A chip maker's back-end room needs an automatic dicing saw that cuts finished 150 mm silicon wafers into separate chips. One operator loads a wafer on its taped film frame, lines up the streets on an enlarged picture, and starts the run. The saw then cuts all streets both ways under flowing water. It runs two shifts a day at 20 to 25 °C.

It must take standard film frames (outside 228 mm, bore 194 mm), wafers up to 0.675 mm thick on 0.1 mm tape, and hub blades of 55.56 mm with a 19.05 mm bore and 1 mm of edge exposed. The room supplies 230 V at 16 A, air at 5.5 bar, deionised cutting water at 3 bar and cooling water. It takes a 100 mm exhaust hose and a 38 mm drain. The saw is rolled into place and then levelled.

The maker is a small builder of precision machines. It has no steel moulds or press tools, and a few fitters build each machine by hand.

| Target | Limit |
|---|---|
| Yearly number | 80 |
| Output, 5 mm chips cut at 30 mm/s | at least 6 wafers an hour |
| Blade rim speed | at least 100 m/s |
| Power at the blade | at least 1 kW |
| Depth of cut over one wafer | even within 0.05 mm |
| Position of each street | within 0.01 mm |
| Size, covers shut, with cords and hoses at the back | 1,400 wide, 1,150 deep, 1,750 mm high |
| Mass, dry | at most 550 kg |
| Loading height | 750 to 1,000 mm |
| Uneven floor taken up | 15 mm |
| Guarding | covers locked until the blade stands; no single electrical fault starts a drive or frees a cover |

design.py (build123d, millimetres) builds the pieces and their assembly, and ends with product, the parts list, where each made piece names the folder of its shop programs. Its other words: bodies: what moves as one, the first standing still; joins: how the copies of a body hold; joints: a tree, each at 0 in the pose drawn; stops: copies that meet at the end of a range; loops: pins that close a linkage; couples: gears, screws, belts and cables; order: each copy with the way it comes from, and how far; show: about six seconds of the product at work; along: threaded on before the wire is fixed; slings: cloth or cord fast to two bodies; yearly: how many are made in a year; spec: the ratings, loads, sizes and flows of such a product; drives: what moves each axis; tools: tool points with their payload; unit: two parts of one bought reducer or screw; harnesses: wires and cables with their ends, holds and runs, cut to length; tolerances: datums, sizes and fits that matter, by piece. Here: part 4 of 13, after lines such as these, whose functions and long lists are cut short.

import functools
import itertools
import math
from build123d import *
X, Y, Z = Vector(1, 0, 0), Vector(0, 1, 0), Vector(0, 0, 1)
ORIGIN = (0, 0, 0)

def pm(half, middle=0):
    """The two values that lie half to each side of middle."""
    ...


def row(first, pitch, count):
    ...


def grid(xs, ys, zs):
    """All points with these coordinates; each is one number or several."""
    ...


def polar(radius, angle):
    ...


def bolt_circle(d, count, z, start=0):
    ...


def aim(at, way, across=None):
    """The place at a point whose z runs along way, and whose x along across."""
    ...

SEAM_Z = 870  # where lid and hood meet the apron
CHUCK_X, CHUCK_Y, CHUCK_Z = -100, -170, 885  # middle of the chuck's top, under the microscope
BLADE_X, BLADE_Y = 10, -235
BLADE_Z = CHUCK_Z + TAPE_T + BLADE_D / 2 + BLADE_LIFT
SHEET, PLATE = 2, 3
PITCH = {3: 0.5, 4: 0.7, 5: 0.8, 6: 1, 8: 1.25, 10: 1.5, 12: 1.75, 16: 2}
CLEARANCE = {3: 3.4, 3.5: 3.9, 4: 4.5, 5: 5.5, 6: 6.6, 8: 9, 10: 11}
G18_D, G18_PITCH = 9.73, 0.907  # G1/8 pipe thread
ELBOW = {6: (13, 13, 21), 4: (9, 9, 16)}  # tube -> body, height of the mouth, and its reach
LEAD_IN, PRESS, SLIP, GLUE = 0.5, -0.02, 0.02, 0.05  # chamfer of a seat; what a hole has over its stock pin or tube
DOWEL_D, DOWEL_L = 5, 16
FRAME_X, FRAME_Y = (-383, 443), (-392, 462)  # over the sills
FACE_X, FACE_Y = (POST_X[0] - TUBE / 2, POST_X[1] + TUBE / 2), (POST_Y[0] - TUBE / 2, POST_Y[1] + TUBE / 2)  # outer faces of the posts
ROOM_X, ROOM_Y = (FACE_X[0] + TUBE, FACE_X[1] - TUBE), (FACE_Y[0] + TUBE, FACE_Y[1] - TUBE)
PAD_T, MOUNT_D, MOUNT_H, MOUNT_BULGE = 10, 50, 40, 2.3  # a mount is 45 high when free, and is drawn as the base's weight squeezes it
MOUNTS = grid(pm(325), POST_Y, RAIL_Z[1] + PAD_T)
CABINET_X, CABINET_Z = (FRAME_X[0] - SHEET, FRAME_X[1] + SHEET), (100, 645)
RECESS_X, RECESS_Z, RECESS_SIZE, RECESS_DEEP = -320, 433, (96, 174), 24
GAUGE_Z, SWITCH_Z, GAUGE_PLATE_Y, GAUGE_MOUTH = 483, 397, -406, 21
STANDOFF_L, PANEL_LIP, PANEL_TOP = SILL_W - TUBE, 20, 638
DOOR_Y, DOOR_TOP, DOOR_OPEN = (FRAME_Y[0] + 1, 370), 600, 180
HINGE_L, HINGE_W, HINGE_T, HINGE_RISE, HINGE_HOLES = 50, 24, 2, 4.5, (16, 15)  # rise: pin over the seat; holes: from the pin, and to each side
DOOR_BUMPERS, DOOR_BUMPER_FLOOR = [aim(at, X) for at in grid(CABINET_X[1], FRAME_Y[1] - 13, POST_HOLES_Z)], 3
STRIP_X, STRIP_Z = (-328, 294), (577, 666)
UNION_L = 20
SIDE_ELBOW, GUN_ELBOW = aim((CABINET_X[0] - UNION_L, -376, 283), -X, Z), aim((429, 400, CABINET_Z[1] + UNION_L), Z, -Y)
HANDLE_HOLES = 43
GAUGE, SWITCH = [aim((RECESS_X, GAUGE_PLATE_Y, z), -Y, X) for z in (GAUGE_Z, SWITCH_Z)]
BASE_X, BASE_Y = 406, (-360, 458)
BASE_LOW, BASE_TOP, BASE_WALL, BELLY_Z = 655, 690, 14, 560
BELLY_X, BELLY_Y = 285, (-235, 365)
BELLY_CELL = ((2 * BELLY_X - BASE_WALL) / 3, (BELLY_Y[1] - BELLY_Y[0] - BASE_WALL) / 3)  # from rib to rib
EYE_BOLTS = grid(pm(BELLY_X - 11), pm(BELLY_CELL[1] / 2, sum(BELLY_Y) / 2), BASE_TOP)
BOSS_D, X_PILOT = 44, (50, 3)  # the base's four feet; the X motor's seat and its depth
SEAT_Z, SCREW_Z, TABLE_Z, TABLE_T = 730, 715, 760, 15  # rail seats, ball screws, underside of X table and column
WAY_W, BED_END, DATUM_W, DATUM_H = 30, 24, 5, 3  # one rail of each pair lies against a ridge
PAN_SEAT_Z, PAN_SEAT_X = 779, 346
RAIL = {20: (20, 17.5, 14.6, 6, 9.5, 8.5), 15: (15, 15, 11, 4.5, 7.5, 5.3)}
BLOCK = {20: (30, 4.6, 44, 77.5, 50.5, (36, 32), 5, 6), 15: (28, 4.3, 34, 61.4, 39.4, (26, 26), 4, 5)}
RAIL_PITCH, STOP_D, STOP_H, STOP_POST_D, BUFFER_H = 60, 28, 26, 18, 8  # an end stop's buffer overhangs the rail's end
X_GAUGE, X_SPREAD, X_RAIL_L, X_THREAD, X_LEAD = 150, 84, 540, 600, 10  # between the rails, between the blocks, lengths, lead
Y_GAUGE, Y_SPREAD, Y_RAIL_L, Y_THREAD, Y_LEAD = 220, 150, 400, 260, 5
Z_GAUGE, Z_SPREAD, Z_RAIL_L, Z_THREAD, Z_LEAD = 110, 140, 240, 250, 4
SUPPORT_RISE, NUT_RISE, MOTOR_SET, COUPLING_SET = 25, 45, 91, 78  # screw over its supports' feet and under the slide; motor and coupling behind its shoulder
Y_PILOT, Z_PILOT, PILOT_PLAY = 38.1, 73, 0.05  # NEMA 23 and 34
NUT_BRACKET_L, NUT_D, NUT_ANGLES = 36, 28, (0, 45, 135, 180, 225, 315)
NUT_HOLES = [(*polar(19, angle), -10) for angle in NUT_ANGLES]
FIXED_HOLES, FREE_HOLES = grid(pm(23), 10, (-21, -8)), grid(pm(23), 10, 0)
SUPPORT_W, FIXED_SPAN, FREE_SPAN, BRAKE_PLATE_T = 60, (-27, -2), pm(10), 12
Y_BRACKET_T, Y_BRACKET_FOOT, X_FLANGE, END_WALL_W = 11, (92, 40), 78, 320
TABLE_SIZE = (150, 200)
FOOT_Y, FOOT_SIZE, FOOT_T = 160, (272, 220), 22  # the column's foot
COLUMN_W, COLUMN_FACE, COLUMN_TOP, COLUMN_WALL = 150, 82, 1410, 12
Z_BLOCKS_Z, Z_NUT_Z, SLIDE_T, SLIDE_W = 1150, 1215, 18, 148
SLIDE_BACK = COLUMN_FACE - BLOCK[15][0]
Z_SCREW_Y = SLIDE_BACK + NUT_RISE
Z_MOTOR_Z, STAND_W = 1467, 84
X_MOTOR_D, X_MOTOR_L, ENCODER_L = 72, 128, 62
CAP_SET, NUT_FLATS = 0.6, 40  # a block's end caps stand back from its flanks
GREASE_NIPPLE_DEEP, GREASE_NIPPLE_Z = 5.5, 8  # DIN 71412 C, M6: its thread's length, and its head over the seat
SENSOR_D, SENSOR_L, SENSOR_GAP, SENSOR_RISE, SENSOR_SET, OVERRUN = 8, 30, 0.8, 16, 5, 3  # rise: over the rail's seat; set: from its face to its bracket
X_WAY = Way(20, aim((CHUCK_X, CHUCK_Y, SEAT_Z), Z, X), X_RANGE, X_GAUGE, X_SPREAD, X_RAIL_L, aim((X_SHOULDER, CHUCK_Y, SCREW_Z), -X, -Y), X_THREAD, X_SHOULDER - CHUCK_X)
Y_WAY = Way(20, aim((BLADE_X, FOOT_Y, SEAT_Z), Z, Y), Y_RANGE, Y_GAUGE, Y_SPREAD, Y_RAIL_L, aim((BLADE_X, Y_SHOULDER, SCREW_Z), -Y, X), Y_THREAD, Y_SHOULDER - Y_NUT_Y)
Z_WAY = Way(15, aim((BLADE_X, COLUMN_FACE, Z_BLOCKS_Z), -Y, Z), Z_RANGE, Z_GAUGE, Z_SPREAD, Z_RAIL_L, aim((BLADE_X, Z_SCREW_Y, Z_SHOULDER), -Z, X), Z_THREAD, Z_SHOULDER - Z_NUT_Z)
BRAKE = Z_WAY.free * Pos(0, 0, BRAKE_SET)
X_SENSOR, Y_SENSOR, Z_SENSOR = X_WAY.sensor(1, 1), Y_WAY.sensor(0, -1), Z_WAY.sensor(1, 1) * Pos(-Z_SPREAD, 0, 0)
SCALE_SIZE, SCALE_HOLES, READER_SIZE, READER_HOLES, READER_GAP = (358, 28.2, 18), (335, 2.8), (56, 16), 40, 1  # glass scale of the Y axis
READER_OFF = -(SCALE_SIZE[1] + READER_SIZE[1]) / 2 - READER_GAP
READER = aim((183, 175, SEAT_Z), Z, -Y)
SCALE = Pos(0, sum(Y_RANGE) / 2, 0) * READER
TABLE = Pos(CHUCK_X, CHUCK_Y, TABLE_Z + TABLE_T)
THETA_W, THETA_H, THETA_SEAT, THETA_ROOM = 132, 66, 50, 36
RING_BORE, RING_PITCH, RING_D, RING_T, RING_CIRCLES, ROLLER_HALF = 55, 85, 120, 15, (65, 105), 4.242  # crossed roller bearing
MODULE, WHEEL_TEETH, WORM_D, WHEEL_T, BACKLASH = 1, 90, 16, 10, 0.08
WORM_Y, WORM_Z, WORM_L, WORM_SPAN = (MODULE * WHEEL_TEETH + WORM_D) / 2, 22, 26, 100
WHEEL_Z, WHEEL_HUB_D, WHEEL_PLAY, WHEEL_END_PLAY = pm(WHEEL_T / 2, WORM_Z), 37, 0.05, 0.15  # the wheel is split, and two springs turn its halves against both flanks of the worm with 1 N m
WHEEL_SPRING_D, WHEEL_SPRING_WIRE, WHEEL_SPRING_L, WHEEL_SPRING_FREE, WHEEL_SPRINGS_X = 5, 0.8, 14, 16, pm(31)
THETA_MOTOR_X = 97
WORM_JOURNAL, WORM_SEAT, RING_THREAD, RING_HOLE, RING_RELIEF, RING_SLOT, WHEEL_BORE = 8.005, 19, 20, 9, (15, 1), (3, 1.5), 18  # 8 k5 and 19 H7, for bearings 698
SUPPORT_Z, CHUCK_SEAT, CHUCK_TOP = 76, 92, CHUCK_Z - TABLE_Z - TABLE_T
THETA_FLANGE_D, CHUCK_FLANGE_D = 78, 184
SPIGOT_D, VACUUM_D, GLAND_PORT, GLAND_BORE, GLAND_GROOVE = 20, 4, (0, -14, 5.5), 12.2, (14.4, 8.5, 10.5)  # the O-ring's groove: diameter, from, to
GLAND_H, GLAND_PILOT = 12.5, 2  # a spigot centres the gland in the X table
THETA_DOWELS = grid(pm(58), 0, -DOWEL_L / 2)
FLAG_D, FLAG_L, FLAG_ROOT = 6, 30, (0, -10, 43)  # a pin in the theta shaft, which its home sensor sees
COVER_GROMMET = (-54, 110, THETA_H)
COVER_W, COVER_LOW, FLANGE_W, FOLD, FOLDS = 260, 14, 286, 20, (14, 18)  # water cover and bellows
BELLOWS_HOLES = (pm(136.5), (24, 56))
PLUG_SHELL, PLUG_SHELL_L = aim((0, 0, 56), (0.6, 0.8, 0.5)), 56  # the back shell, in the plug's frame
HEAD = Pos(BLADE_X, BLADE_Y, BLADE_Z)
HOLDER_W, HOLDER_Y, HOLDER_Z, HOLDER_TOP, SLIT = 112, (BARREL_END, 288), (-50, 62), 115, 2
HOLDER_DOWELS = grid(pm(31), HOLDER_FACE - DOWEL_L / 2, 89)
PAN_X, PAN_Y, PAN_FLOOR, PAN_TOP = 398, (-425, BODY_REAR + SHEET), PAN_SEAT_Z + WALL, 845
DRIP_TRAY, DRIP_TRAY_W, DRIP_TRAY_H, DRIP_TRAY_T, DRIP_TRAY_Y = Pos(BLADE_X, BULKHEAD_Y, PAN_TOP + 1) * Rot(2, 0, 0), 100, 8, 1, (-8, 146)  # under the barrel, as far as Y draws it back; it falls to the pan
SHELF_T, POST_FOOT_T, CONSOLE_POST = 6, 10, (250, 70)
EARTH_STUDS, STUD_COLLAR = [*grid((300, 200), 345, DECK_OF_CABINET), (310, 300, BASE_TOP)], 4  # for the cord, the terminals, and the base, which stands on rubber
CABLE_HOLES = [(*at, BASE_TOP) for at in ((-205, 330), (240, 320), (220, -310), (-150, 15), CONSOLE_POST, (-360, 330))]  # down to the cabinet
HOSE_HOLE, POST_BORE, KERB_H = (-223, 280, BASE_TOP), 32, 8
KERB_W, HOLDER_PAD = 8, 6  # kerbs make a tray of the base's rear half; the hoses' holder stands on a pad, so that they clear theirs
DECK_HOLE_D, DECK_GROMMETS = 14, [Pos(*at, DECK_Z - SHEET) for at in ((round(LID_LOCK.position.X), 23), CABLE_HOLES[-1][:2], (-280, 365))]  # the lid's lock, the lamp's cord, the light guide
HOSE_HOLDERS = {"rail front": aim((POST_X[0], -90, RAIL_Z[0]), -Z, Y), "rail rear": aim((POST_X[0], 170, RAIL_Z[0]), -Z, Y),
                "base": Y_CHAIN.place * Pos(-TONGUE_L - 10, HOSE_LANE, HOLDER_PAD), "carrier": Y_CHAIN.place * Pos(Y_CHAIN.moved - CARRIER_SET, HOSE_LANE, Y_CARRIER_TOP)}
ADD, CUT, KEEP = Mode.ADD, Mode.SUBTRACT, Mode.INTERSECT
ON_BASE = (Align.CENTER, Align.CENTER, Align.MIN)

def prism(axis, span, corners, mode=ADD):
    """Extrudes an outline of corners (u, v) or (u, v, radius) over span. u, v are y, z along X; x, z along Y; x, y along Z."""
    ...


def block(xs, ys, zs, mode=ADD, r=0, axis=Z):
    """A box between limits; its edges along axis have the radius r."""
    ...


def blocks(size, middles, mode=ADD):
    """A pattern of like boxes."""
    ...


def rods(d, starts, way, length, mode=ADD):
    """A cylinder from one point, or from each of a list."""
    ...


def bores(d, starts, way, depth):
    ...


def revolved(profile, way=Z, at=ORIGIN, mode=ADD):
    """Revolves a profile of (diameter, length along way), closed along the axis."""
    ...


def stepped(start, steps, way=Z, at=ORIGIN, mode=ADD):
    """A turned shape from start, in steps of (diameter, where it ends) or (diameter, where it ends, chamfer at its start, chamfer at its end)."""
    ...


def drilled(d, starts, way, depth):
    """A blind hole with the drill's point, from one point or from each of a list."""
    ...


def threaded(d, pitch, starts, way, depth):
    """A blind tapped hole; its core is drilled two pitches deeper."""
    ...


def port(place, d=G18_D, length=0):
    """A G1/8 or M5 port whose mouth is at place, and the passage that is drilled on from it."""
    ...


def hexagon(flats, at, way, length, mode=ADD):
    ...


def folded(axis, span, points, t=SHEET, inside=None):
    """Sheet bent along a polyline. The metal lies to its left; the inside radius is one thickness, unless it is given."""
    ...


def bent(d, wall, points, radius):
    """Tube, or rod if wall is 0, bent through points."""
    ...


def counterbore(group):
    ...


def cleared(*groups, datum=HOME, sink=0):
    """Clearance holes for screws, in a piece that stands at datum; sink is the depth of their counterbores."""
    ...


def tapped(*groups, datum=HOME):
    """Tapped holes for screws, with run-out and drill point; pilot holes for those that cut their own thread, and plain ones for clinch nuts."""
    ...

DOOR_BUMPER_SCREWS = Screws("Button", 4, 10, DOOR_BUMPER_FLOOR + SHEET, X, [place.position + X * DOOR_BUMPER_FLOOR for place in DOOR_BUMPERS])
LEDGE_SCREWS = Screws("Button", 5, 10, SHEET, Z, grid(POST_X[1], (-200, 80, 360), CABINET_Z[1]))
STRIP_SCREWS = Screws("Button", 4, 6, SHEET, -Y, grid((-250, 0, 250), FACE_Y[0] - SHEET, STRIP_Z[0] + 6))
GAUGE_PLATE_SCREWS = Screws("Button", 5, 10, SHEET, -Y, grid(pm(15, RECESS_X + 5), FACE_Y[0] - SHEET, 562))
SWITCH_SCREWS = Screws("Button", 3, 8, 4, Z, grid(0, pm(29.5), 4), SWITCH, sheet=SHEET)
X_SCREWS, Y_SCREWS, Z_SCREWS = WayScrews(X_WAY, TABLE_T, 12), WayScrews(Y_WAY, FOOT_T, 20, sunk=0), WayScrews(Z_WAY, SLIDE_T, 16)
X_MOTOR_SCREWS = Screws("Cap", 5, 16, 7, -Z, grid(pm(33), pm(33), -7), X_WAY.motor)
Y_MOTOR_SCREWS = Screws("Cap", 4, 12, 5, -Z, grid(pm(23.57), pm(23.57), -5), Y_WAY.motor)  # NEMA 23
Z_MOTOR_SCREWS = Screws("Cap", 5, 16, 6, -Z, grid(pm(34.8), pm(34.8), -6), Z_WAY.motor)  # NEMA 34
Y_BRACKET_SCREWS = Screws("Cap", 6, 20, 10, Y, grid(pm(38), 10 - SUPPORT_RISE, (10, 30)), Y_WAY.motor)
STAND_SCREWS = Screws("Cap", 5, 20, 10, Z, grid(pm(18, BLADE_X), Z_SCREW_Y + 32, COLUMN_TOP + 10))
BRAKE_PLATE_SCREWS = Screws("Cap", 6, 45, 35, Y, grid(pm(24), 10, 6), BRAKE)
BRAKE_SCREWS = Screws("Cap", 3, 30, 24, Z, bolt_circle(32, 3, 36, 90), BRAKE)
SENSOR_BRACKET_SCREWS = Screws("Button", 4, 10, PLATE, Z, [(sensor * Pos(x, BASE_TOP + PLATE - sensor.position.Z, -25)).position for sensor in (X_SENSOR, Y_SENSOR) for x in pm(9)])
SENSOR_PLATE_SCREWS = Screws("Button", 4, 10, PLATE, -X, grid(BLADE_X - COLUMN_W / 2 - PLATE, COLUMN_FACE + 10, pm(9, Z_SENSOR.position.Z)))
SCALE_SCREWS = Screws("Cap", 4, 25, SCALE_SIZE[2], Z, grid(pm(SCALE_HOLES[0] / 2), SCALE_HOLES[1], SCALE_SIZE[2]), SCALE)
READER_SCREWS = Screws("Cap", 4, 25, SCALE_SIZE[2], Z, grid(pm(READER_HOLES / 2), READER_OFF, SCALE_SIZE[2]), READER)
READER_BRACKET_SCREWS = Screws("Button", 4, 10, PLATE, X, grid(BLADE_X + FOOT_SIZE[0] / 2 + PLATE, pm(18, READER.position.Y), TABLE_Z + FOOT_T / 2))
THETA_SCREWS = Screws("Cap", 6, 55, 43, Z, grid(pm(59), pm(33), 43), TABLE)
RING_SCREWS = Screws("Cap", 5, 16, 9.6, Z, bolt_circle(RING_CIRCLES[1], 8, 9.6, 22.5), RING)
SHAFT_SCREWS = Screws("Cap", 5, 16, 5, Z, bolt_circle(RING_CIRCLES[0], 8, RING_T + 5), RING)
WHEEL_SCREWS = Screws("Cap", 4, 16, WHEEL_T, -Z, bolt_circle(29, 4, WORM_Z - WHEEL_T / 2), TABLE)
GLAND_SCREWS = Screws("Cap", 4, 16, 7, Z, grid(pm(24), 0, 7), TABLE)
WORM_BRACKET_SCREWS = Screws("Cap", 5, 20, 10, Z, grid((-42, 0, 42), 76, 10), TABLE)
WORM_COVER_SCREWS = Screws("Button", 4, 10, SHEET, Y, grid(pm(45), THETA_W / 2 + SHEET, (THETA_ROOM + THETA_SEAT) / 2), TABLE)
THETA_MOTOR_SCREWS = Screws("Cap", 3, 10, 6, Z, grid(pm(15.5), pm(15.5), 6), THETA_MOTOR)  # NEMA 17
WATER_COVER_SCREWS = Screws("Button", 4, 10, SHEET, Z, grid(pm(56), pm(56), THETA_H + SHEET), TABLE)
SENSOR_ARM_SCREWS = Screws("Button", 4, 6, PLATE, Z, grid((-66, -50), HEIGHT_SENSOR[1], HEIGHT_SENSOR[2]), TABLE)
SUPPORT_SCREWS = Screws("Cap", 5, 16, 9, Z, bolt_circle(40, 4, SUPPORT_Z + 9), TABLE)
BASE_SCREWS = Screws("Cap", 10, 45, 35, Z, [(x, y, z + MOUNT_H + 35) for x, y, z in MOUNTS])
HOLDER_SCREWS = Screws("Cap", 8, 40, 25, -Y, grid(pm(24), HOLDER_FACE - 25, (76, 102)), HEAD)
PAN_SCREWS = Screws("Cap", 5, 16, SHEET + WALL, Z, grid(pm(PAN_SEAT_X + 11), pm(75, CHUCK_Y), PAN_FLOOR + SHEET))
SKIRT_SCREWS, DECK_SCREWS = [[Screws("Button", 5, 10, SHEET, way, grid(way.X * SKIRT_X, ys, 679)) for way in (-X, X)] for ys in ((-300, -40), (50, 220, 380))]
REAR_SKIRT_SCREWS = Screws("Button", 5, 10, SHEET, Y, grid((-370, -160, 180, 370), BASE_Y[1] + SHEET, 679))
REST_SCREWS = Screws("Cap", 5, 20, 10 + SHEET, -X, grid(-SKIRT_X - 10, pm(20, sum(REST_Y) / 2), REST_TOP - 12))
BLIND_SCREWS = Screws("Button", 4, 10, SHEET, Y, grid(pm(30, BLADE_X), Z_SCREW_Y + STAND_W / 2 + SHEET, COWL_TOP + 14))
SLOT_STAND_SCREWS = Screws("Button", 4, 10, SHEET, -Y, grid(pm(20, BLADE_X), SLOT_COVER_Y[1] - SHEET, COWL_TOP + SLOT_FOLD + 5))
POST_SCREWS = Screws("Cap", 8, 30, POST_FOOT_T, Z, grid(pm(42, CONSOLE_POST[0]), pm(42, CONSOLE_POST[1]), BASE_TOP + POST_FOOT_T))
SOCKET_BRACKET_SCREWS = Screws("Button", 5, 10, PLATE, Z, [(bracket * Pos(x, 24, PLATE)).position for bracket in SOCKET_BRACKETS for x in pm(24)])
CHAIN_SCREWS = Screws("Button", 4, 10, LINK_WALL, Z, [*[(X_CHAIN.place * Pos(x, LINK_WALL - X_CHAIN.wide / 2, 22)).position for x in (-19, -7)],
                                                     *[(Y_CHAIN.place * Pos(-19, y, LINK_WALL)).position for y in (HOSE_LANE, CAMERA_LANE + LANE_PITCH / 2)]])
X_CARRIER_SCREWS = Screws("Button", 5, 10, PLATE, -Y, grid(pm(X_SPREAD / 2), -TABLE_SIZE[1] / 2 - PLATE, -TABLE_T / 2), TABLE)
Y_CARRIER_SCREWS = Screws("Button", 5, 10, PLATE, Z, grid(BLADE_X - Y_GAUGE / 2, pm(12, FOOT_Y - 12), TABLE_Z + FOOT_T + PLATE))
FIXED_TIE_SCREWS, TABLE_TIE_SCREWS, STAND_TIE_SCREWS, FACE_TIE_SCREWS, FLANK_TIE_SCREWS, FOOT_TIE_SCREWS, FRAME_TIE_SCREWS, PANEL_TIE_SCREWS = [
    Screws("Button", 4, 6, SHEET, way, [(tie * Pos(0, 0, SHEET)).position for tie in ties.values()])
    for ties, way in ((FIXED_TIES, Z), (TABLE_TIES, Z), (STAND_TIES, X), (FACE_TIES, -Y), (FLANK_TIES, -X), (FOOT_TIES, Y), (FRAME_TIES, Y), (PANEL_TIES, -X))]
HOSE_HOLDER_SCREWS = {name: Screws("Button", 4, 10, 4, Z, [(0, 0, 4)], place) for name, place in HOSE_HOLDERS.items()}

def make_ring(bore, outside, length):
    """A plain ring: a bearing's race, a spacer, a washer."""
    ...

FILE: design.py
def make_door_bumper():
    with BuildPart() as bumper:
        revolved([(19, 0), (17, 2 * HINGE_RISE)])
        stepped(0, [(CLEARANCE[DOOR_BUMPER_SCREWS.d], DOOR_BUMPER_FLOOR), (counterbore(DOOR_BUMPER_SCREWS), 2 * HINGE_RISE)], mode=CUT)
    return bumper.part


def hinge_leaf(side, knuckles):
    """The pin runs along y; the leaf lies under it, to one side."""
    block((side * (HINGE_RISE + 0.5), side * HINGE_W), pm(HINGE_L / 2), (-HINGE_RISE, HINGE_T - HINGE_RISE))
    for ys in knuckles:
        block((0, side * HINGE_W), ys, (-HINGE_RISE, HINGE_T - HINGE_RISE))
        rods(2 * HINGE_RISE - 1, (0, ys[0], 0), Y, ys[1] - ys[0])
    bores(4.5, grid(side * HINGE_HOLES[0], pm(HINGE_HOLES[1]), 0), -Z, HINGE_RISE)


def make_fixed_leaf():
    with BuildPart() as leaf:
        hinge_leaf(1, [(-HINGE_L / 2, -12), (12, HINGE_L / 2)])
        rods(4, (0, -12, 0), Y, 24)
    return leaf.part


def make_moving_leaf():
    with BuildPart() as leaf:
        hinge_leaf(-1, [pm(11.9)])
        bores(4.1, (0, -12, 0), Y, 24)
    return leaf.part


def make_door_catch():
    with BuildPart() as catch:
        block(pm(48), pm(10), (0, SHEET))
        block(pm(23), pm(10), (SHEET, SHEET + 1))
        block(pm(12), pm(8), (SHEET, STANDOFF_L), r=2)
        for at in grid(pm(18.5), 0, SHEET + 1):  # the screws that hold the magnet's case on its slotted plate
            stepped(0, [(6, 1.7, 0, 0.8)], Z, at)
            hexagon(2, at + Z * 0.5, Z, 2, CUT)
        for side in pm(1):
            block((side * 27, side * 40.5), pm(2.25), (0, SHEET), CUT, r=2)
    return catch.part


def make_handle():
    """Bow handle on two feet, screwed from the front."""
    with BuildPart() as handle:
        bent(6, 0, [(-32, 0, 0), (-32, 0, 24), (32, 0, 24), (32, 0, 0)], 9)
        for side in (-1, 1):
            block((side * 26, side * (HANDLE_HOLES + 6)), pm(6), (0, SHEET), r=4)
        bores(4.5, grid(pm(HANDLE_HOLES), 0, 0), Z, SHEET)
    return handle.part


def make_ledge():
    with BuildPart() as ledge:
        folded(Y, (DOOR_Y[0], FRAME_Y[1] - 1), [(CABINET_X[1], DOOR_TOP + 3), (CABINET_X[1], CABINET_Z[1]), (ROOM_X[1] + 3, CABINET_Z[1])])
        bores(14.5, GUN_ELBOW.position, -Z, 30)
        cleared(LEDGE_SCREWS)
        tapped(FIXED_TIE_SCREWS)
    return ledge.part


def make_gap_strip():
    with BuildPart() as strip:
        block(STRIP_X, (FACE_Y[0] - SHEET, FACE_Y[0]), STRIP_Z, r=2, axis=Y)
        block(pm(MOUNT_D / 2, MOUNTS[0][0]), pm(5, FACE_Y[0]), CABINET_Z, CUT, r=4, axis=Y)  # room for the rubber mount to bulge and sway
        cleared(STRIP_SCREWS)
    return strip.part


def make_gauge_plate():
    foot = FACE_Y[0] - SHEET
    with BuildPart() as plate:
        folded(X, pm(36, RECESS_X), [(foot, 574), (foot, 542), (GAUGE_PLATE_Y, 542), (GAUGE_PLATE_Y, 352)])
        bores(10, GAUGE.position, Y, SHEET)
        block(pm(19, RECESS_X), pm(5, GAUGE_PLATE_Y), pm(22, SWITCH_Z), CUT, r=1, axis=Y)
        cleared(GAUGE_PLATE_SCREWS)
        tapped(SWITCH_SCREWS)
    return plate.part


def make_vacuum_gauge():
    with BuildPart() as gauge:
        stepped(-14, [(G18_D, 0), (40, 17), (42, 22)])
        bores(36, (0, 0, 22), -Z, 2)
        with Locations((0, 0, 20)):
            with PolarLocations(15, 11, -45, 297):
                Box(4, 0.6, 0.6, mode=CUT)
            Box(26, 1.2, 1.6, rotation=(0, 0, -40))
        bores(3, (0, 0, -14), Z, 12)
    return gauge.part


def make_gauge_fitting():
    """Push-in elbow that screws onto the gauge; its mouth looks along x."""
    with BuildPart() as fitting:
        hexagon(14, ORIGIN, -Z, 15)
        rods(11, ORIGIN, -Z, GAUGE_MOUTH + 6)
        rods(ELBOW[4][0], (0, 0, -GAUGE_MOUTH), X, ELBOW[4][2])
        stepped(0, [(G18_D, 13), (3, GAUGE_MOUTH)], -Z, mode=CUT)
        bores(4, (-2, 0, -GAUGE_MOUTH), X, 20)
    return fitting.part


def make_mains_switch():
    with BuildPart() as switch:
        block(pm(26), pm(34), (0, 4), r=5)
        block(pm(16), pm(25), (4, 14), r=3)
        block(pm(18.5), pm(21.5), (-32, 0), r=2)
        cleared(SWITCH_SCREWS, datum=SWITCH)
    return switch.part


def make_mains_button():
    with BuildPart() as button:
        block(pm(12), pm(11), (0, 5), r=2)
        chamfer(button.edges().group_by(Axis.Z)[-1], 1)
    return button.part


def make_bulkhead_union():
    """M14 x 1 through the panel, G1/8 at its outer end, which lies on z = 0."""
    with BuildPart() as union:
        hexagon(17, ORIGIN, -Z, UNION_L)
        rods(14, (0, 0, -UNION_L), -Z, 12)
        stepped(-UNION_L - 12, [(6, -8), (G18_D, 0)], mode=CUT)
    return union.part


def make_blanking_plug():
    """Its head stands on z = 0."""
    with BuildPart() as plug:
        stepped(-SHEET - 3, [(DECK_HOLE_D + 3, -SHEET, 2, 0), (DECK_HOLE_D, 0), (24, 7, 0, 2)])
    return plug.part


def make_air_gun():
    """It lies on z = 0, its nozzle toward -x."""
    with BuildPart() as gun:
        block((-62, 48), pm(8), (0, 16), r=3, axis=X)
        stepped(48, [(15, 60), (11, 80), (13, 92), (8, 98)], X, (0, 0, 8))
        revolved([(10, -4), (9, 8), (3, 36)], Vector(-6, -2, -3), (-60, 0, 8))
        rods(11, (-48, 0, 16), Z, 6)
    return gun.part


# ======== Base and linear axes
def datum_ridge(way):
    """The edge against which a way's master rail is pushed."""
    with Locations(way.rails[1] * Pos(0, (RAIL[way.size][0] + DATUM_W) / 2, 0)):
        Box(way.rail_l, DATUM_W, DATUM_H, align=ON_BASE)


def base_casting():
    """A deck on a ribbed belly, with the beds for the rails and the two end walls."""
    under, seats = BASE_TOP - BASE_WALL, (BASE_TOP - 1, SEAT_Z)
    cell_x, cell_y = BELLY_CELL
    with BuildPart() as base:
        block(pm(BASE_X), BASE_Y, (BASE_LOW, BASE_TOP), r=10)
        block(pm(BASE_X - 20), (BASE_Y[0] + 20, BASE_Y[1] - 20), (BASE_LOW, under), CUT, r=12)
        block(pm(BELLY_X), BELLY_Y, (BELLY_Z, under), r=26)
        for x, y, _ in grid(row(-cell_x, cell_x, 3), row(sum(BELLY_Y) / 2 - cell_y, cell_y, 3), 0):
            block(pm((cell_x - BASE_WALL) / 2, x), pm((cell_y - BASE_WALL) / 2, y), (BELLY_Z, under), CUT, r=12)
        rods(BOSS_D, [(x, y, z + MOUNT_H) for x, y, z in MOUNTS], Z, under - MOUNTS[0][2] - MOUNT_H)
        for rail in X_WAY.rails:
            block(pm(X_RAIL_L / 2 + BED_END, rail.position.X), pm(WAY_W / 2, rail.position.Y), seats, r=6)
        for rail in Y_WAY.rails:
            block(pm(WAY_W / 2, rail.position.X), pm(Y_RAIL_L / 2 + BED_END, rail.position.Y), seats, r=6)
        block(pm(11, SCALE.position.X), pm(SCALE_SIZE[0] / 2, SCALE.position.Y), seats, r=6)
        for side in (-1, 1):  # end walls, which carry the pan and the X motor
            prism(Y, pm(END_WALL_W / 2, CHUCK_Y), [(side * x, z) for x, z in (
                (BASE_X, BASE_TOP), (BASE_X, PAN_SEAT_Z), (PAN_SEAT_X, PAN_SEAT_Z), (PAN_SEAT_X, PAN_SEAT_Z - 16), (BASE_X - 12, PAN_SEAT_Z - 24), (BASE_X - 12, BASE_TOP))])
        block((PAN_SEAT_X - 20, BASE_X - 12), pm(36, CHUCK_Y), (SCREW_Z, PAN_SEAT_Z), CUT, r=10)
        bores(40, X_WAY.motor.position, -X, 12)
        block(pm(34, BLADE_X), (Y_WAY.motor.position.Y - 12, BASE_Y[1] + 10), pm(5, BASE_TOP), CUT, r=6)  # room for the Y motor
        kerb = (BASE_TOP, BASE_TOP + KERB_H)  # kerbs keep spilt water out of the cabinet; the console's post covers its own hole
        rods(40 + 2 * KERB_W, [at for at in CABLE_HOLES if at[:2] != CONSOLE_POST], Z, KERB_H)
        rods(44 + 2 * KERB_W, HOSE_HOLE, Z, KERB_H)
        block(pm(BASE_X - 12), pm(KERB_W / 2, X_WAY.rails[1].position.Y), kerb)
        for grow, mode in ((KERB_W, ADD), (0, CUT)):
            (left, right), front = pm(60 + grow, BLADE_X), Y_WAY.motor.position.Y - 48 - grow
            prism(Z, kerb, [(left, BASE_Y[1]), (left, front, 6 + grow), (right, front, 6 + grow), (right, BASE_Y[1])], mode)
        holder = HOSE_HOLDERS["base"].position
        block(pm(24, holder.X), (holder.Y - 8, holder.Y + 24), (BASE_TOP, holder.Z), r=3)
        bores(40, [Vector(at) + Z * KERB_H for at in CABLE_HOLES], -Z, KERB_H + BASE_WALL)
        bores(44, Vector(HOSE_HOLE) + Z * KERB_H, -Z, KERB_H + BASE_WALL)
    return base.part

def make_base():
    with BuildPart() as base:
        add(base_casting())
        datum_ridge(X_WAY)
        datum_ridge(Y_WAY)
        bores(X_PILOT[0], X_WAY.motor.position, -X, X_PILOT[1])
        threaded(12, PITCH[12], EYE_BOLTS, -Z, 22)
        threaded(5, PITCH[5], EARTH_STUDS[2], -Z, 8)
        for group in (X_SCREWS.fixed, X_SCREWS.free, Y_SCREWS.fixed, Y_SCREWS.free, Y_BRACKET_SCREWS, POST_SCREWS):  # tapped through the deck
            threaded(group.d, PITCH[group.d], [place.position for place in group.places], -Z, group.grip + BASE_WALL + 1)
        cleared(BASE_SCREWS, sink=12)
        tapped(X_SCREWS.rails, X_SCREWS.stops, X_MOTOR_SCREWS, Y_SCREWS.rails, Y_SCREWS.stops, PAN_SCREWS, *SKIRT_SCREWS, *DECK_SCREWS, REAR_SKIRT_SCREWS, REST_SCREWS,
               SOCKET_BRACKET_SCREWS, CHAIN_SCREWS, FIXED_TIE_SCREWS, SENSOR_BRACKET_SCREWS, SCALE_SCREWS, HOSE_HOLDER_SCREWS["base"])
    return base.part


def rail_section(size, length, play, mode):
    wide, high, waist = RAIL[size][:3]
    w, n = wide / 2 + play, waist / 2 + play
    half = [(w, -play), (w, 0.45 * high), (n, 0.58 * high), (n, 0.68 * high), (w, 0.8 * high), (w, 0.95 * high + play), (w - 0.05 * high, high + play)]
    prism(X, pm(length / 2), half + [(-y, z) for y, z in reversed(half)], mode)


def make_rail(way, length):
    _, high, _, hole, head, sink = RAIL[way.size]
    with BuildPart() as rail:
        rail_section(way.size, length, 0, ADD)
        with Locations(*grid(way.rail_holes, 0, high)):
            CounterBoreHole(hole / 2, head / 2, sink)
    return rail.part


def grease_ports(size):
    """Each end cap of a block has one on each side."""
    high, _, wide, length, steel = BLOCK[size][:5]
    return [(Vector(x, 0, high - 7) + way * (wide / 2 - CAP_SET), -way) for x in pm((length + steel) / 4) for way in (-Y, Y)]


def make_block(size):
    high, gap, wide, length, steel, (along, across), d, deep = BLOCK[size]
    with BuildPart() as carriage:
        block(pm(steel / 2), pm(wide / 2), (gap, high))
        block(pm(length / 2), pm(wide / 2 - CAP_SET), (gap, high - 2 * CAP_SET))  # end caps with their wipers
        rail_section(size, length, 0.05, CUT)
        bores(d, grid(pm(along / 2), pm(across / 2), high), -Z, deep)
        for at, way in grease_ports(size):
            bores(6, at, way, GREASE_NIPPLE_DEEP + 0.5)
    return carriage.part


def make_home_sensor():
    """Its face lies on z = 0 and looks up."""
    with BuildPart() as sensor:
        stepped(-SENSOR_L - 3, [(6, -SENSOR_L), (SENSOR_D, 0, 0, 0.4)])
    return sensor.part


def make_sensor_bracket():
    foot = BASE_TOP - SEAT_Z - SENSOR_RISE
    with BuildPart() as bracket:
        folded(X, pm(16), [(10, -SENSOR_SET), (foot, -SENSOR_SET), (foot, -33)], PLATE)
        bores(SENSOR_D, (0, 0, -SENSOR_SET), -Z, PLATE)
        cleared(SENSOR_BRACKET_SCREWS, datum=X_SENSOR)
    return bracket.part


def make_sensor_plate():
    flank, (_, y, z) = BLADE_X - COLUMN_W / 2, Z_SENSOR.position
    with BuildPart() as plate:
        block((flank - PLATE, flank), (y - 10, COLUMN_FACE + 18), pm(16, z), r=3, axis=X)
        bores(SENSOR_D, (flank, y, z), -X, PLATE)
        cleared(SENSOR_PLATE_SCREWS)
    return plate.part


def make_scale_housing():
    length, wide, high = SCALE_SIZE
    with BuildPart() as housing:
        Box(*SCALE_SIZE, align=ON_BASE)
        chamfer(housing.edges().filter_by(Axis.X).group_by(Axis.Z)[-1], 2)
        blocks((length - 110, wide / 2, 3), [(0, -wide / 2, high / 2)], CUT)  # between the sealing lips
        cleared(SCALE_SCREWS, datum=SCALE)
    return housing.part


def make_scale_reader():
    with BuildPart() as reader:
        block(pm(READER_SIZE[0] / 2), pm(READER_SIZE[1] / 2, READER_OFF), (0, SCALE_SIZE[2]))
        block(pm(11), (READER_OFF, -8), pm(1.2, SCALE_SIZE[2] / 2))  # its blade reaches in between the lips
        cleared(READER_SCREWS, datum=READER)
    return reader.part


def make_reader_bracket():
    flank, tip = BLADE_X + FOOT_SIZE[0] / 2, READER.position.X + READER_OFF + READER_SIZE[1] / 2
    with BuildPart() as bracket:
        folded(Y, pm(READER_SIZE[0] / 2, READER.position.Y), [(flank, TABLE_Z + FOOT_T - 2), (flank, SEAT_Z - PLATE), (tip, SEAT_Z - PLATE)], PLATE)
        cleared(READER_BRACKET_SCREWS)
        tapped(READER_SCREWS)
    return bracket.part


def make_end_stop():
    with BuildPart() as stop:
        stepped(0, [(STOP_POST_D, STOP_H, 0, LEAD_IN)])
        stepped(0, [(CLEARANCE[X_SCREWS.stops.d], X_SCREWS.stops.grip), (counterbore(X_SCREWS.stops), STOP_H)], mode=CUT)
    return stop.part


def make_ball_screw(length, tail=11):
    with BuildPart() as screw:
        stepped(-51, [(10, -36), (12, 0), (16, length), (10, length + tail)])
    return screw.part


def make_ball_nut():
    """Its flange seats on z = 0."""
    with BuildPart() as nut:
        stepped(-10, [(48, 0), (NUT_D - 0.02, 40)])
        block(pm(30), pm(NUT_FLATS / 2), (-10, 40), KEEP)
        bores(6, (0, NUT_FLATS / 2, -5), -Y, GREASE_NIPPLE_DEEP + 0.5)
        bores(5.5, NUT_HOLES, Z, 10)
        bores(16.1, (0, 0, -10), Z, 50)
    return nut.part


def support_block(zs, holes):
    block(pm(SUPPORT_W / 2), (-SUPPORT_RISE, 10), zs)
    block(pm(17.5), (10, 18), zs)
    bores(6.6, holes, -Y, 35)


def make_fixed_support():
    with BuildPart() as support:
        support_block(FIXED_SPAN, FIXED_HOLES)
        block(pm(17), pm(17), (-32, -27), r=3)
        bores(19.9, ORIGIN, -Z, 32)
    return support.part


def make_fixed_bearing():
    """The turning rings of the support's bearing pair, with collars and lock nut."""
    with BuildPart() as bearing:
        rods(19.8, ORIGIN, -Z, 34)
        bores(12, ORIGIN, -Z, 34)
    return bearing.part


def make_free_support():
    with BuildPart() as support:
        support_block(FREE_SPAN, FREE_HOLES)
        bores(26.04, (0, 0, -10), Z, 20)
    return support.part


def make_free_bearing():
    with BuildPart() as bearing:
        Cylinder(13, 8)
        chamfer(bearing.edges(), 0.4)
        with Locations(*grid(0, 0, pm(4))):  # the shields
            Torus(9, 1.28, mode=CUT)
        Hole(5)
    return bearing.part


def make_coupling(d, length, hub, holes):
    folds = [(d - 2 - 5 * (k % 2), hub + (length - 2 * hub) * (k + 1) / 7) for k in range(7)]
    with BuildPart() as coupling:
        stepped(0, [(d, hub), *folds, (d, length)])
        stepped(0, [(holes[0], hub), (d - 9, length - hub), (holes[1], length)], mode=CUT)
    return coupling.part


def make_nut_bracket():
    with BuildPart() as bracket:
        prism(Z, (0, NUT_BRACKET_L), [(-28, NUT_RISE), (-28, -21, 8), (28, -21, 8), (28, NUT_RISE)])
        stepped(0, [(NUT_D, NUT_BRACKET_L, LEAD_IN, 0)], mode=CUT)
        tapped(X_SCREWS.nut, X_SCREWS.bracket, datum=X_WAY.nut)
    return bracket.part


def motor_flange(side, thick, pilot, group, datum):
    """A motor's face lies on z = 0, its shaft points up."""
    block(pm(side / 2), pm(side / 2), (-thick, 0), r=5)
    rods(pilot, ORIGIN, Z, 1.6)
    cleared(group, datum=datum)


def rotor(d, front, back, play=0, mode=ADD):
    stepped(-back - play, [(d + play, -30 - play), (2.5 * d + play, play - 10), (d + play, front)], mode=mode)


def make_motor_shaft(d, front, back):
    with BuildPart() as shaft:
        rotor(d, front, back)
    return shaft.part


def make_x_motor():
    end = -X_MOTOR_L
    with BuildPart() as motor:
        revolved([(X_MOTOR_D + 4, end), (X_MOTOR_D + 4, end + 22), (X_MOTOR_D, end + 23), (X_MOTOR_D, 0)])
        for way in (Vector(*polar(1, 48)), Vector(*polar(1, 228))):  # brush caps
            rods(15, Vector(0, 0, end + 11), way, X_MOTOR_D / 2 + 4)
            bores(6, Vector(0, 0, end + 11) + way * (X_MOTOR_D / 2 + 2), way, 3)
        motor_flange(X_FLANGE, 7, X_PILOT[0] - 0.04, X_MOTOR_SCREWS, X_WAY.motor)
        rotor(10, 26, 110, 0.06, CUT)
    return motor.part


def make_x_encoder():
    with BuildPart() as cover:
        rods(X_MOTOR_D + 5, (0, 0, -X_MOTOR_L), -Z, ENCODER_L)
        fillet(cover.edges().sort_by(Axis.Z)[0], 5)
        block((X_MOTOR_D / 2 + 2, X_MOTOR_D), pm(0.5), (-X_MOTOR_L - ENCODER_L, -X_MOTOR_L), CUT)  # the seam of its two halves
    return cover.part


def make_x_motor_plug():
    """Round plug with an angled back shell; it stands on z = 0."""
    with BuildPart() as plug:
        stepped(0, [(30, 6), (36, 28), (31, 40), (35, 76)])
        stepped(0, [(32, 40), (27, PLUG_SHELL_L)], Plane(PLUG_SHELL).z_dir, PLUG_SHELL.position)
    return plug.part


def make_y_motor():
    with BuildPart() as motor:
        rods(56, ORIGIN, -Z, 56)
        motor_flange(56.4, 5, Y_PILOT, Y_MOTOR_SCREWS, Y_WAY.motor)
        rotor(10, 26, 50, 0.06, CUT)
    return motor.part


def make_z_motor():
    with BuildPart() as motor:
        revolved([(80, -58), (84, -56), (84, -47), (83, -47), (83, 0)])
        motor_flange(STAND_W, 6, Z_PILOT, Z_MOTOR_SCREWS, Z_WAY.motor)
        rotor(10, 26, 80, 0.06, CUT)
    return motor.part


def make_z_knob():
    with BuildPart() as knob:
        rods(23, (0, 0, -59), -Z, 27)
        chamfer(knob.edges().sort_by(Axis.Z)[0], 1)
        bores(10, (0, 0, -59), -Z, 21)
    return knob.part


def make_y_motor_bracket():
    with BuildPart() as bracket:
        block(pm(30), pm(29.5), (0, Y_BRACKET_T))
        block(pm(Y_BRACKET_FOOT[0] / 2), (-SUPPORT_RISE, 10 - SUPPORT_RISE), (0, Y_BRACKET_FOOT[1]))
        block(pm(20), pm(40), (Y_BRACKET_T, 50), CUT, r=5, axis=Y)
        stepped(0, [(Y_PILOT + PILOT_PLAY, Y_BRACKET_T, LEAD_IN, 0)], mode=CUT)
        cleared(Y_BRACKET_SCREWS, datum=Y_WAY.motor)
        tapped(Y_MOTOR_SCREWS, datum=Y_WAY.motor)
    return bracket.part


def make_x_table():
    with BuildPart() as table:
        block(pm(TABLE_SIZE[0] / 2), pm(TABLE_SIZE[1] / 2), (-TABLE_T, 0), r=5)
        cleared(X_SCREWS.blocks, X_SCREWS.bracket, datum=TABLE, sink=9)
        tapped(THETA_SCREWS, GLAND_SCREWS, WORM_BRACKET_SCREWS, X_CARRIER_SCREWS, TABLE_TIE_SCREWS, datum=TABLE)
        bores(DOWEL_D + PRESS, [(x, y, 0) for x, y, _ in THETA_DOWELS], -Z, TABLE_T)
        stepped(0, [(SPIGOT_D, GLAND_PILOT + 0.5, LEAD_IN, 0)], -Z, mode=CUT)
    return table.part


def column_casting():
    """Rides on the Y blocks. The Z rails flank a channel for the ball screw; the spindle's tail passes through the window."""
    deck, rear, floor = TABLE_Z + FOOT_T, FOOT_Y + FOOT_SIZE[1] / 2, Z_SCREW_Y + SUPPORT_RISE
    inner, channel_z = pm(COLUMN_W / 2 - COLUMN_WALL, BLADE_X), 1055
    with BuildPart() as column:
        block(pm(FOOT_SIZE[0] / 2, BLADE_X), pm(FOOT_SIZE[1] / 2, FOOT_Y), (TABLE_Z, deck), r=12)
        prism(X, pm(COLUMN_W / 2, BLADE_X), [(COLUMN_FACE, deck), (rear, deck), (rear, 1020, 200), (floor + 45, COLUMN_TOP), (COLUMN_FACE, COLUMN_TOP)])
        block(inner, (COLUMN_FACE + 20, rear + 20), (deck, channel_z - COLUMN_WALL), CUT, r=8, axis=Y)
        for zs in ((channel_z, 1210), (1222, COLUMN_TOP - 16)):
            block(inner, (floor + 18, rear + 20), zs, CUT, r=8, axis=Y)
        for x in pm(62, BLADE_X):  # pockets in the flanks keep the walls even
            block(pm(17, x), (COLUMN_FACE + 20, floor + 6), (channel_z, COLUMN_TOP - 16), CUT, r=8, axis=X)
        block(pm(33, BLADE_X), (COLUMN_FACE, floor), (channel_z, COLUMN_TOP + 20), CUT, r=10, axis=Y)
        block(pm(44, BLADE_X), pm(30, COLUMN_FACE), (PAN_TOP - 8, BLADE_Z + 45), CUT, r=30, axis=Y)
        block(pm(DRIP_TRAY_W / 2 + 4, BLADE_X), pm(30, COLUMN_FACE), (PAN_TOP - 8, SEAM_Z), CUT, r=8, axis=Y)  # the drip tray passes here
        block(pm(20, inner[0]), (178, 250), (deck + 25, deck + 135), CUT, r=25, axis=X)  # the spindle's lines leave here
        bores(30, (BLADE_X - COLUMN_W, 200, 1110), X, 2 * COLUMN_W)  # for a sling
    return column.part


def make_column():
    with BuildPart() as column:
        add(column_casting())
        datum_ridge(Z_WAY)
        cleared(Y_SCREWS.blocks, sink=9)
        cleared(Y_SCREWS.bracket)
        tapped(Z_SCREWS.rails, Z_SCREWS.stops, Z_SCREWS.fixed, Z_SCREWS.free, BRAKE_PLATE_SCREWS, STAND_SCREWS, Y_CARRIER_SCREWS, FLANK_TIE_SCREWS, FOOT_TIE_SCREWS,
               FACE_TIE_SCREWS, SENSOR_PLATE_SCREWS, READER_BRACKET_SCREWS)
    return column.part


def make_z_motor_stand():
    with BuildPart() as stand:
        block(pm(STAND_W / 2), pm(STAND_W / 2), (0, Z_MOTOR_Z - COLUMN_TOP), r=4)
        stepped(0, [(Z_PILOT + PILOT_PLAY, 3, LEAD_IN, 0), (44, 60)], mode=CUT)
        bores(8, (0, 11, MOTOR_SET - COUPLING_SET + 6), -X, STAND_W)  # a key reaches the coupling's clamp screw
        cleared(STAND_SCREWS, datum=Z_WAY.motor, sink=50)
        tapped(Z_MOTOR_SCREWS, BLIND_SCREWS, SLOT_STAND_SCREWS, STAND_TIE_SCREWS, datum=Z_WAY.motor)
    return stand.part


def make_brake_plate():
    with BuildPart() as plate:
        prism(Z, (0, BRAKE_PLATE_T), [(-30, -SUPPORT_RISE), (30, -SUPPORT_RISE), (30, 10), (16.5, 10, 3.5), (10, 21), (-10, 21), (-16.5, 10, 3.5), (-30, 10)])
        bores(14, ORIGIN, Z, BRAKE_PLATE_T)
        cleared(BRAKE_PLATE_SCREWS, datum=BRAKE)
        tapped(BRAKE_SCREWS, datum=BRAKE)
    return plate.part


def make_brake():
    with BuildPart() as brake:
        rods(40, (0, 0, BRAKE_PLATE_T), Z, 24)
        bores(18.1, (0, 0, BRAKE_PLATE_T), Z, 24)
        cleared(BRAKE_SCREWS, datum=BRAKE)
    return brake.part


def make_z_slide():
    with BuildPart() as slide:
        block(pm(SLIDE_W / 2, BLADE_X), (SLIDE_BACK - SLIDE_T, SLIDE_BACK), (BLADE_Z + HOLDER_Z[1] + 1, Z_BLOCKS_Z + Z_SPREAD / 2 + 28), r=6, axis=Y)
        cleared(Z_SCREWS.blocks, Z_SCREWS.bracket, sink=8)
        tapped(HOLDER_SCREWS)
        bores(DOWEL_D + PRESS, [HEAD.position + at for at in HOLDER_DOWELS], Y, DOWEL_L + SLIDE_T)
    return slide.part


# ======== Rotary table and chuck
def make_theta_housing():
    with BuildPart() as housing:
        block(pm(THETA_W / 2), pm(THETA_W / 2), (0, THETA_H), r=6)
        stepped(0, [(96, THETA_ROOM), (RING_PITCH + 3, THETA_SEAT), (RING_D, THETA_H, 0, LEAD_IN)], mode=CUT)
        block(pm(THETA_W), (WORM_Y - 14, THETA_W), (0, THETA_ROOM), CUT)  # the worm comes in here
        block(pm(10), (-THETA_W, 0), (0, 9), CUT)  # and the vacuum hose here, where no finger passes
        bores(SENSOR_D, FLAG_ROOT, -Y, THETA_W)
        drilled(DOWEL_D + SLIP, THETA_DOWELS, Z, DOWEL_L + 2)
        cleared(THETA_SCREWS, datum=TABLE, sink=THETA_H)
        tapped(RING_SCREWS, WATER_COVER_SCREWS, WORM_COVER_SCREWS, datum=TABLE)
    return housing.part


def race(d, ridge_d, mode):
    """The rollers are drawn as one ridge on the inner ring."""
    low, high = pm(ROLLER_HALF, RING_T / 2)
    revolved([(d, 0), (d, low), (ridge_d, low), (ridge_d + 2 * ROLLER_HALF, RING_T / 2), (ridge_d, high), (d, high), (d, RING_T)], mode=mode)


def make_theta_outer_ring():
    with BuildPart() as ring:
        rods(RING_D, ORIGIN, Z, RING_T)
        chamfer(ring.edges().filter_by(GeomType.CIRCLE), 0.75)
        race(RING_PITCH + 0.5, RING_PITCH + 0.5, CUT)
        with Locations(*bolt_circle(RING_CIRCLES[1], 8, RING_T, 22.5)):
            CounterBoreHole(5.5 / 2, 9.5 / 2, RING_T - RING_SCREWS.grip)
    return ring.part


def make_theta_inner_ring():
    with BuildPart() as ring:
        race(RING_PITCH - 0.5, RING_PITCH, ADD)
        bores(RING_BORE, ORIGIN, Z, RING_T)
        chamfer(ring.edges().filter_by(GeomType.CIRCLE).group_by(SortBy.RADIUS)[0], 0.75)
        bores(5, bolt_circle(RING_CIRCLES[0], 8, 0), Z, RING_T)
    return ring.part


def make_theta_shaft():
    with BuildPart() as shaft:
        stepped(6, [(GLAND_BORE - 0.25, WHEEL_Z[0], 1, 0), (WHEEL_BORE - 0.02, WHEEL_Z[1], LEAD_IN, 0), (44, THETA_SEAT), (RING_BORE - 0.02, THETA_SEAT + RING_T, LEAD_IN, 0),
                    (THETA_FLANGE_D, SUPPORT_Z), (SPIGOT_D - 0.02, SUPPORT_Z + 4, 0, LEAD_IN)])
        bores(VACUUM_D, ORIGIN, Z, CHUCK_SEAT)
        drilled(FLAG_D + PRESS, Vector(FLAG_ROOT) - Y * FLAG_L, Y, FLAG_L + 1)
        cleared(SHAFT_SCREWS, datum=TABLE, sink=7)
        tapped(WHEEL_SCREWS, SUPPORT_SCREWS, datum=TABLE)
    return shaft.part


def wheel_outline(turn):
    """Involute teeth, one of them on +y before the turn."""
    pitch = MODULE * WHEEL_TEETH / 2
    base = pitch * math.cos(math.radians(20))
    radii = (pitch - 1.25 * MODULE, pitch, pitch + MODULE)
    rolled = [math.tan(math.acos(base / r)) - math.acos(base / r) for r in radii]
    halves = [math.degrees((math.pi * MODULE / 2 - BACKLASH) / (2 * pitch) + rolled[1] - roll) for roll in rolled]
    flanks = [[polar(r, middle + side * half) for r, half in zip(radii, halves)][::-side] for middle in row(90 + turn, 360 / WHEEL_TEETH, WHEEL_TEETH) for side in (-1, 1)]
    return Wire([edge for flank, after in zip(flanks, flanks[1:] + flanks[:1]) for edge in (Edge.make_three_point_arc(*flank), Edge.make_line(flank[-1], after[0]))])


def half_wheel(side, face):
    """From the wheel's middle down (-1) or up (1) to a face. Each half has a pocket for each spring, and bears on one of its ends."""
    pitch = MODULE * WHEEL_TEETH / 2
    turns = {z: math.degrees(((z - WORM_Z) * MODULE / WORM_D + side * BACKLASH / 2) / pitch) for z in sorted((WORM_Z, face))}  # right-handed, at the worm's lead angle
    loft([Pos(0, 0, z) * Face(wheel_outline(turn)) for z, turn in turns.items()], ruled=True, clean=False)
    for x, way in zip(WHEEL_SPRINGS_X, (-side, side)):
        block(pm(WHEEL_SPRING_D / 2 + 1.2, x), pm(WHEEL_SPRING_L / 2 + 0.5, -0.5 * way), pm(WHEEL_SPRING_D / 2 + 0.1, WORM_Z), CUT, r=1.2)


def make_worm_wheel():
    with BuildPart() as wheel:
        half_wheel(-1, WHEEL_Z[0])
        stepped(WORM_Z, [(WHEEL_HUB_D - WHEEL_PLAY, WHEEL_Z[1], 0, LEAD_IN)])
        stepped(WHEEL_Z[0], [(WHEEL_BORE, WHEEL_Z[1], 0, LEAD_IN)], mode=CUT)
        cleared(WHEEL_SCREWS, datum=TABLE)
    return wheel.part


def make_sprung_wheel():
    """It turns on the worm wheel's hub, under the shaft's shoulder."""
    with BuildPart() as wheel:
        half_wheel(1, WHEEL_Z[1] - WHEEL_END_PLAY)
        bores(WHEEL_HUB_D, Z * WORM_Z, Z, WHEEL_T)
    return wheel.part


def make_wheel_spring():
    return make_ring(WHEEL_SPRING_D - 2 * WHEEL_SPRING_WIRE, WHEEL_SPRING_D, WHEEL_SPRING_L)


def worm_blank():
    with BuildPart() as blank:
        stepped(-WORM_SPAN / 2 - 6, [(WORM_JOURNAL, -WORM_SPAN / 2, LEAD_IN, 0), (11, -WORM_L / 2), (WORM_D + 2 * MODULE, WORM_L / 2), (11, WORM_SPAN / 2),
                                     (WORM_JOURNAL, WORM_SPAN / 2 + 20, 0, LEAD_IN)])
    return blank.part


def make_worm():
    lead, slope = math.pi * MODULE, math.tan(math.radians(20))
    root, over = WORM_D / 2 - 1.25 * MODULE, WORM_D / 2 + 1.3 * MODULE
    with BuildPart() as groove:
        with BuildSketch(Plane.XZ):
            Polygon(*[(r, side * (lead / 4 + (r - WORM_D / 2) * slope)) for r, side in ((root, -1), (over, -1), (over, 1), (root, 1))], align=None)
        sweep(path=Edge.make_helix(lead, lead, WORM_D / 2), is_frenet=True)
    with BuildPart() as worm:
        add(worm_blank())
        for z in row(-5 * lead, lead, 10):
            with Locations((0, 0, z)):
                add(groove.part, mode=CUT)
    return worm.part


def make_worm_bracket():
    end, front, wall = WORM_SPAN / 2 + 11, WORM_Y - 12.5, THETA_MOTOR_X - 6
    with BuildPart() as bracket:
        prism(Z, (0, 10), [(-end, front), (end, front), (end + 6, WORM_Y - 11, 6.5), (wall, WORM_Y - 11), (wall, WORM_Y + 11), (end, WORM_Y + 11, 6.5), (end, 83), (-end, 83)])
        for x in pm(WORM_SPAN / 2 + 4.5):
            block(pm(6.5, x), pm(12.5, WORM_Y), (0, THETA_ROOM - 1))
        block((wall, THETA_MOTOR_X), pm(21, WORM_Y), (0, WORM_Z + 21))
        stepped(-WORM_SPAN, [(RING_THREAD, -WORM_SPAN / 2 - 5), (WORM_SEAT, WORM_SPAN / 2 + 5), (RING_THREAD, THETA_MOTOR_X - 10), (22.05, THETA_MOTOR_X)], X, (0, WORM_Y, WORM_Z), CUT)
        cleared(WORM_BRACKET_SCREWS, THETA_MOTOR_SCREWS, datum=TABLE)
    return bracket.part

def make_worm_cover():
    """Keeps the grease in, and fingers and leads out."""
    with BuildPart() as cover:
        block(pm(THETA_W / 2 - 6), (THETA_W / 2, THETA_W / 2 + SHEET), (10.5, THETA_SEAT), r=3, axis=Y)
        cleared(WORM_COVER_SCREWS, datum=TABLE)
    return cover.part


def make_bearing_ring():
    """Screwed against the outer race, it takes the play out of the worm; thread locker keeps it set."""
    with BuildPart() as ring:
        stepped(0, [(RING_THREAD, 5, LEAD_IN, 0)])
        stepped(0, [RING_RELIEF, (RING_HOLE, 5)], mode=CUT)
        block(pm(RING_SLOT[0] / 2), pm(RING_THREAD), (5 - RING_SLOT[1], 5), CUT)
    return ring.part


def make_theta_motor():
    with BuildPart() as motor:
        block(pm(21.15), pm(21.15), (-48, 0))
        chamfer(motor.edges().filter_by(Axis.Z), 4.5)
        rods(22, ORIGIN, Z, 2)
        bores(3, grid(pm(15.5), pm(15.5), 0), -Z, 5)
        rotor(5, 22, 44, 0.06, CUT)
    return motor.part


def make_vacuum_gland():
    with BuildPart() as gland:
        block(pm(32), pm(14), (0, GLAND_H), r=4)
        rods(SPIGOT_D - SLIP, ORIGIN, -Z, GLAND_PILOT)
        stepped(2, [(GLAND_BORE, GLAND_GROOVE[1]), GLAND_GROOVE[::2], (GLAND_BORE, GLAND_H, 0, LEAD_IN)], mode=CUT)
        port(aim(GLAND_PORT, -Y), 5, 10)
        cleared(GLAND_SCREWS, datum=TABLE, sink=6)
    return gland.part


def make_water_cover():
    with BuildPart() as cover:
        folded(X, pm(TABLE_SIZE[0] / 2 - PLATE), [(COVER_W / 2, COVER_LOW), (COVER_W / 2, THETA_H + SHEET), (-COVER_W / 2, THETA_H + SHEET), (-COVER_W / 2, COVER_LOW)])
        bores(88, (0, 0, THETA_H), Z, SHEET)
        bores(6, COVER_GROMMET, Z, SHEET)
        cleared(WATER_COVER_SCREWS, datum=TABLE)
        tapped(SENSOR_ARM_SCREWS, datum=TABLE)
    return cover.part


def bellows_plate(xs, low, hole, window):
    """A plate across the X way, on which a bellows ends."""
    block(xs, pm(FLANGE_W / 2), (low, THETA_H + SHEET))
    bores(hole, grid(min(xs), *BELLOWS_HOLES), X, PLATE)
    if window:
        block(xs, pm(COVER_W / 2 - FOLD + 2), (0, THETA_H - FOLD + 2), CUT)


def make_cover_flange():
    with BuildPart() as flange:
        bellows_plate((-PLATE, 0), COVER_LOW, 4, True)
    return flange.part


def make_island_end():
    with BuildPart() as end:
        bellows_plate((0, PLATE), PAN_FLOOR + SHEET - TABLE_Z - TABLE_T, 4, False)
    return end.part
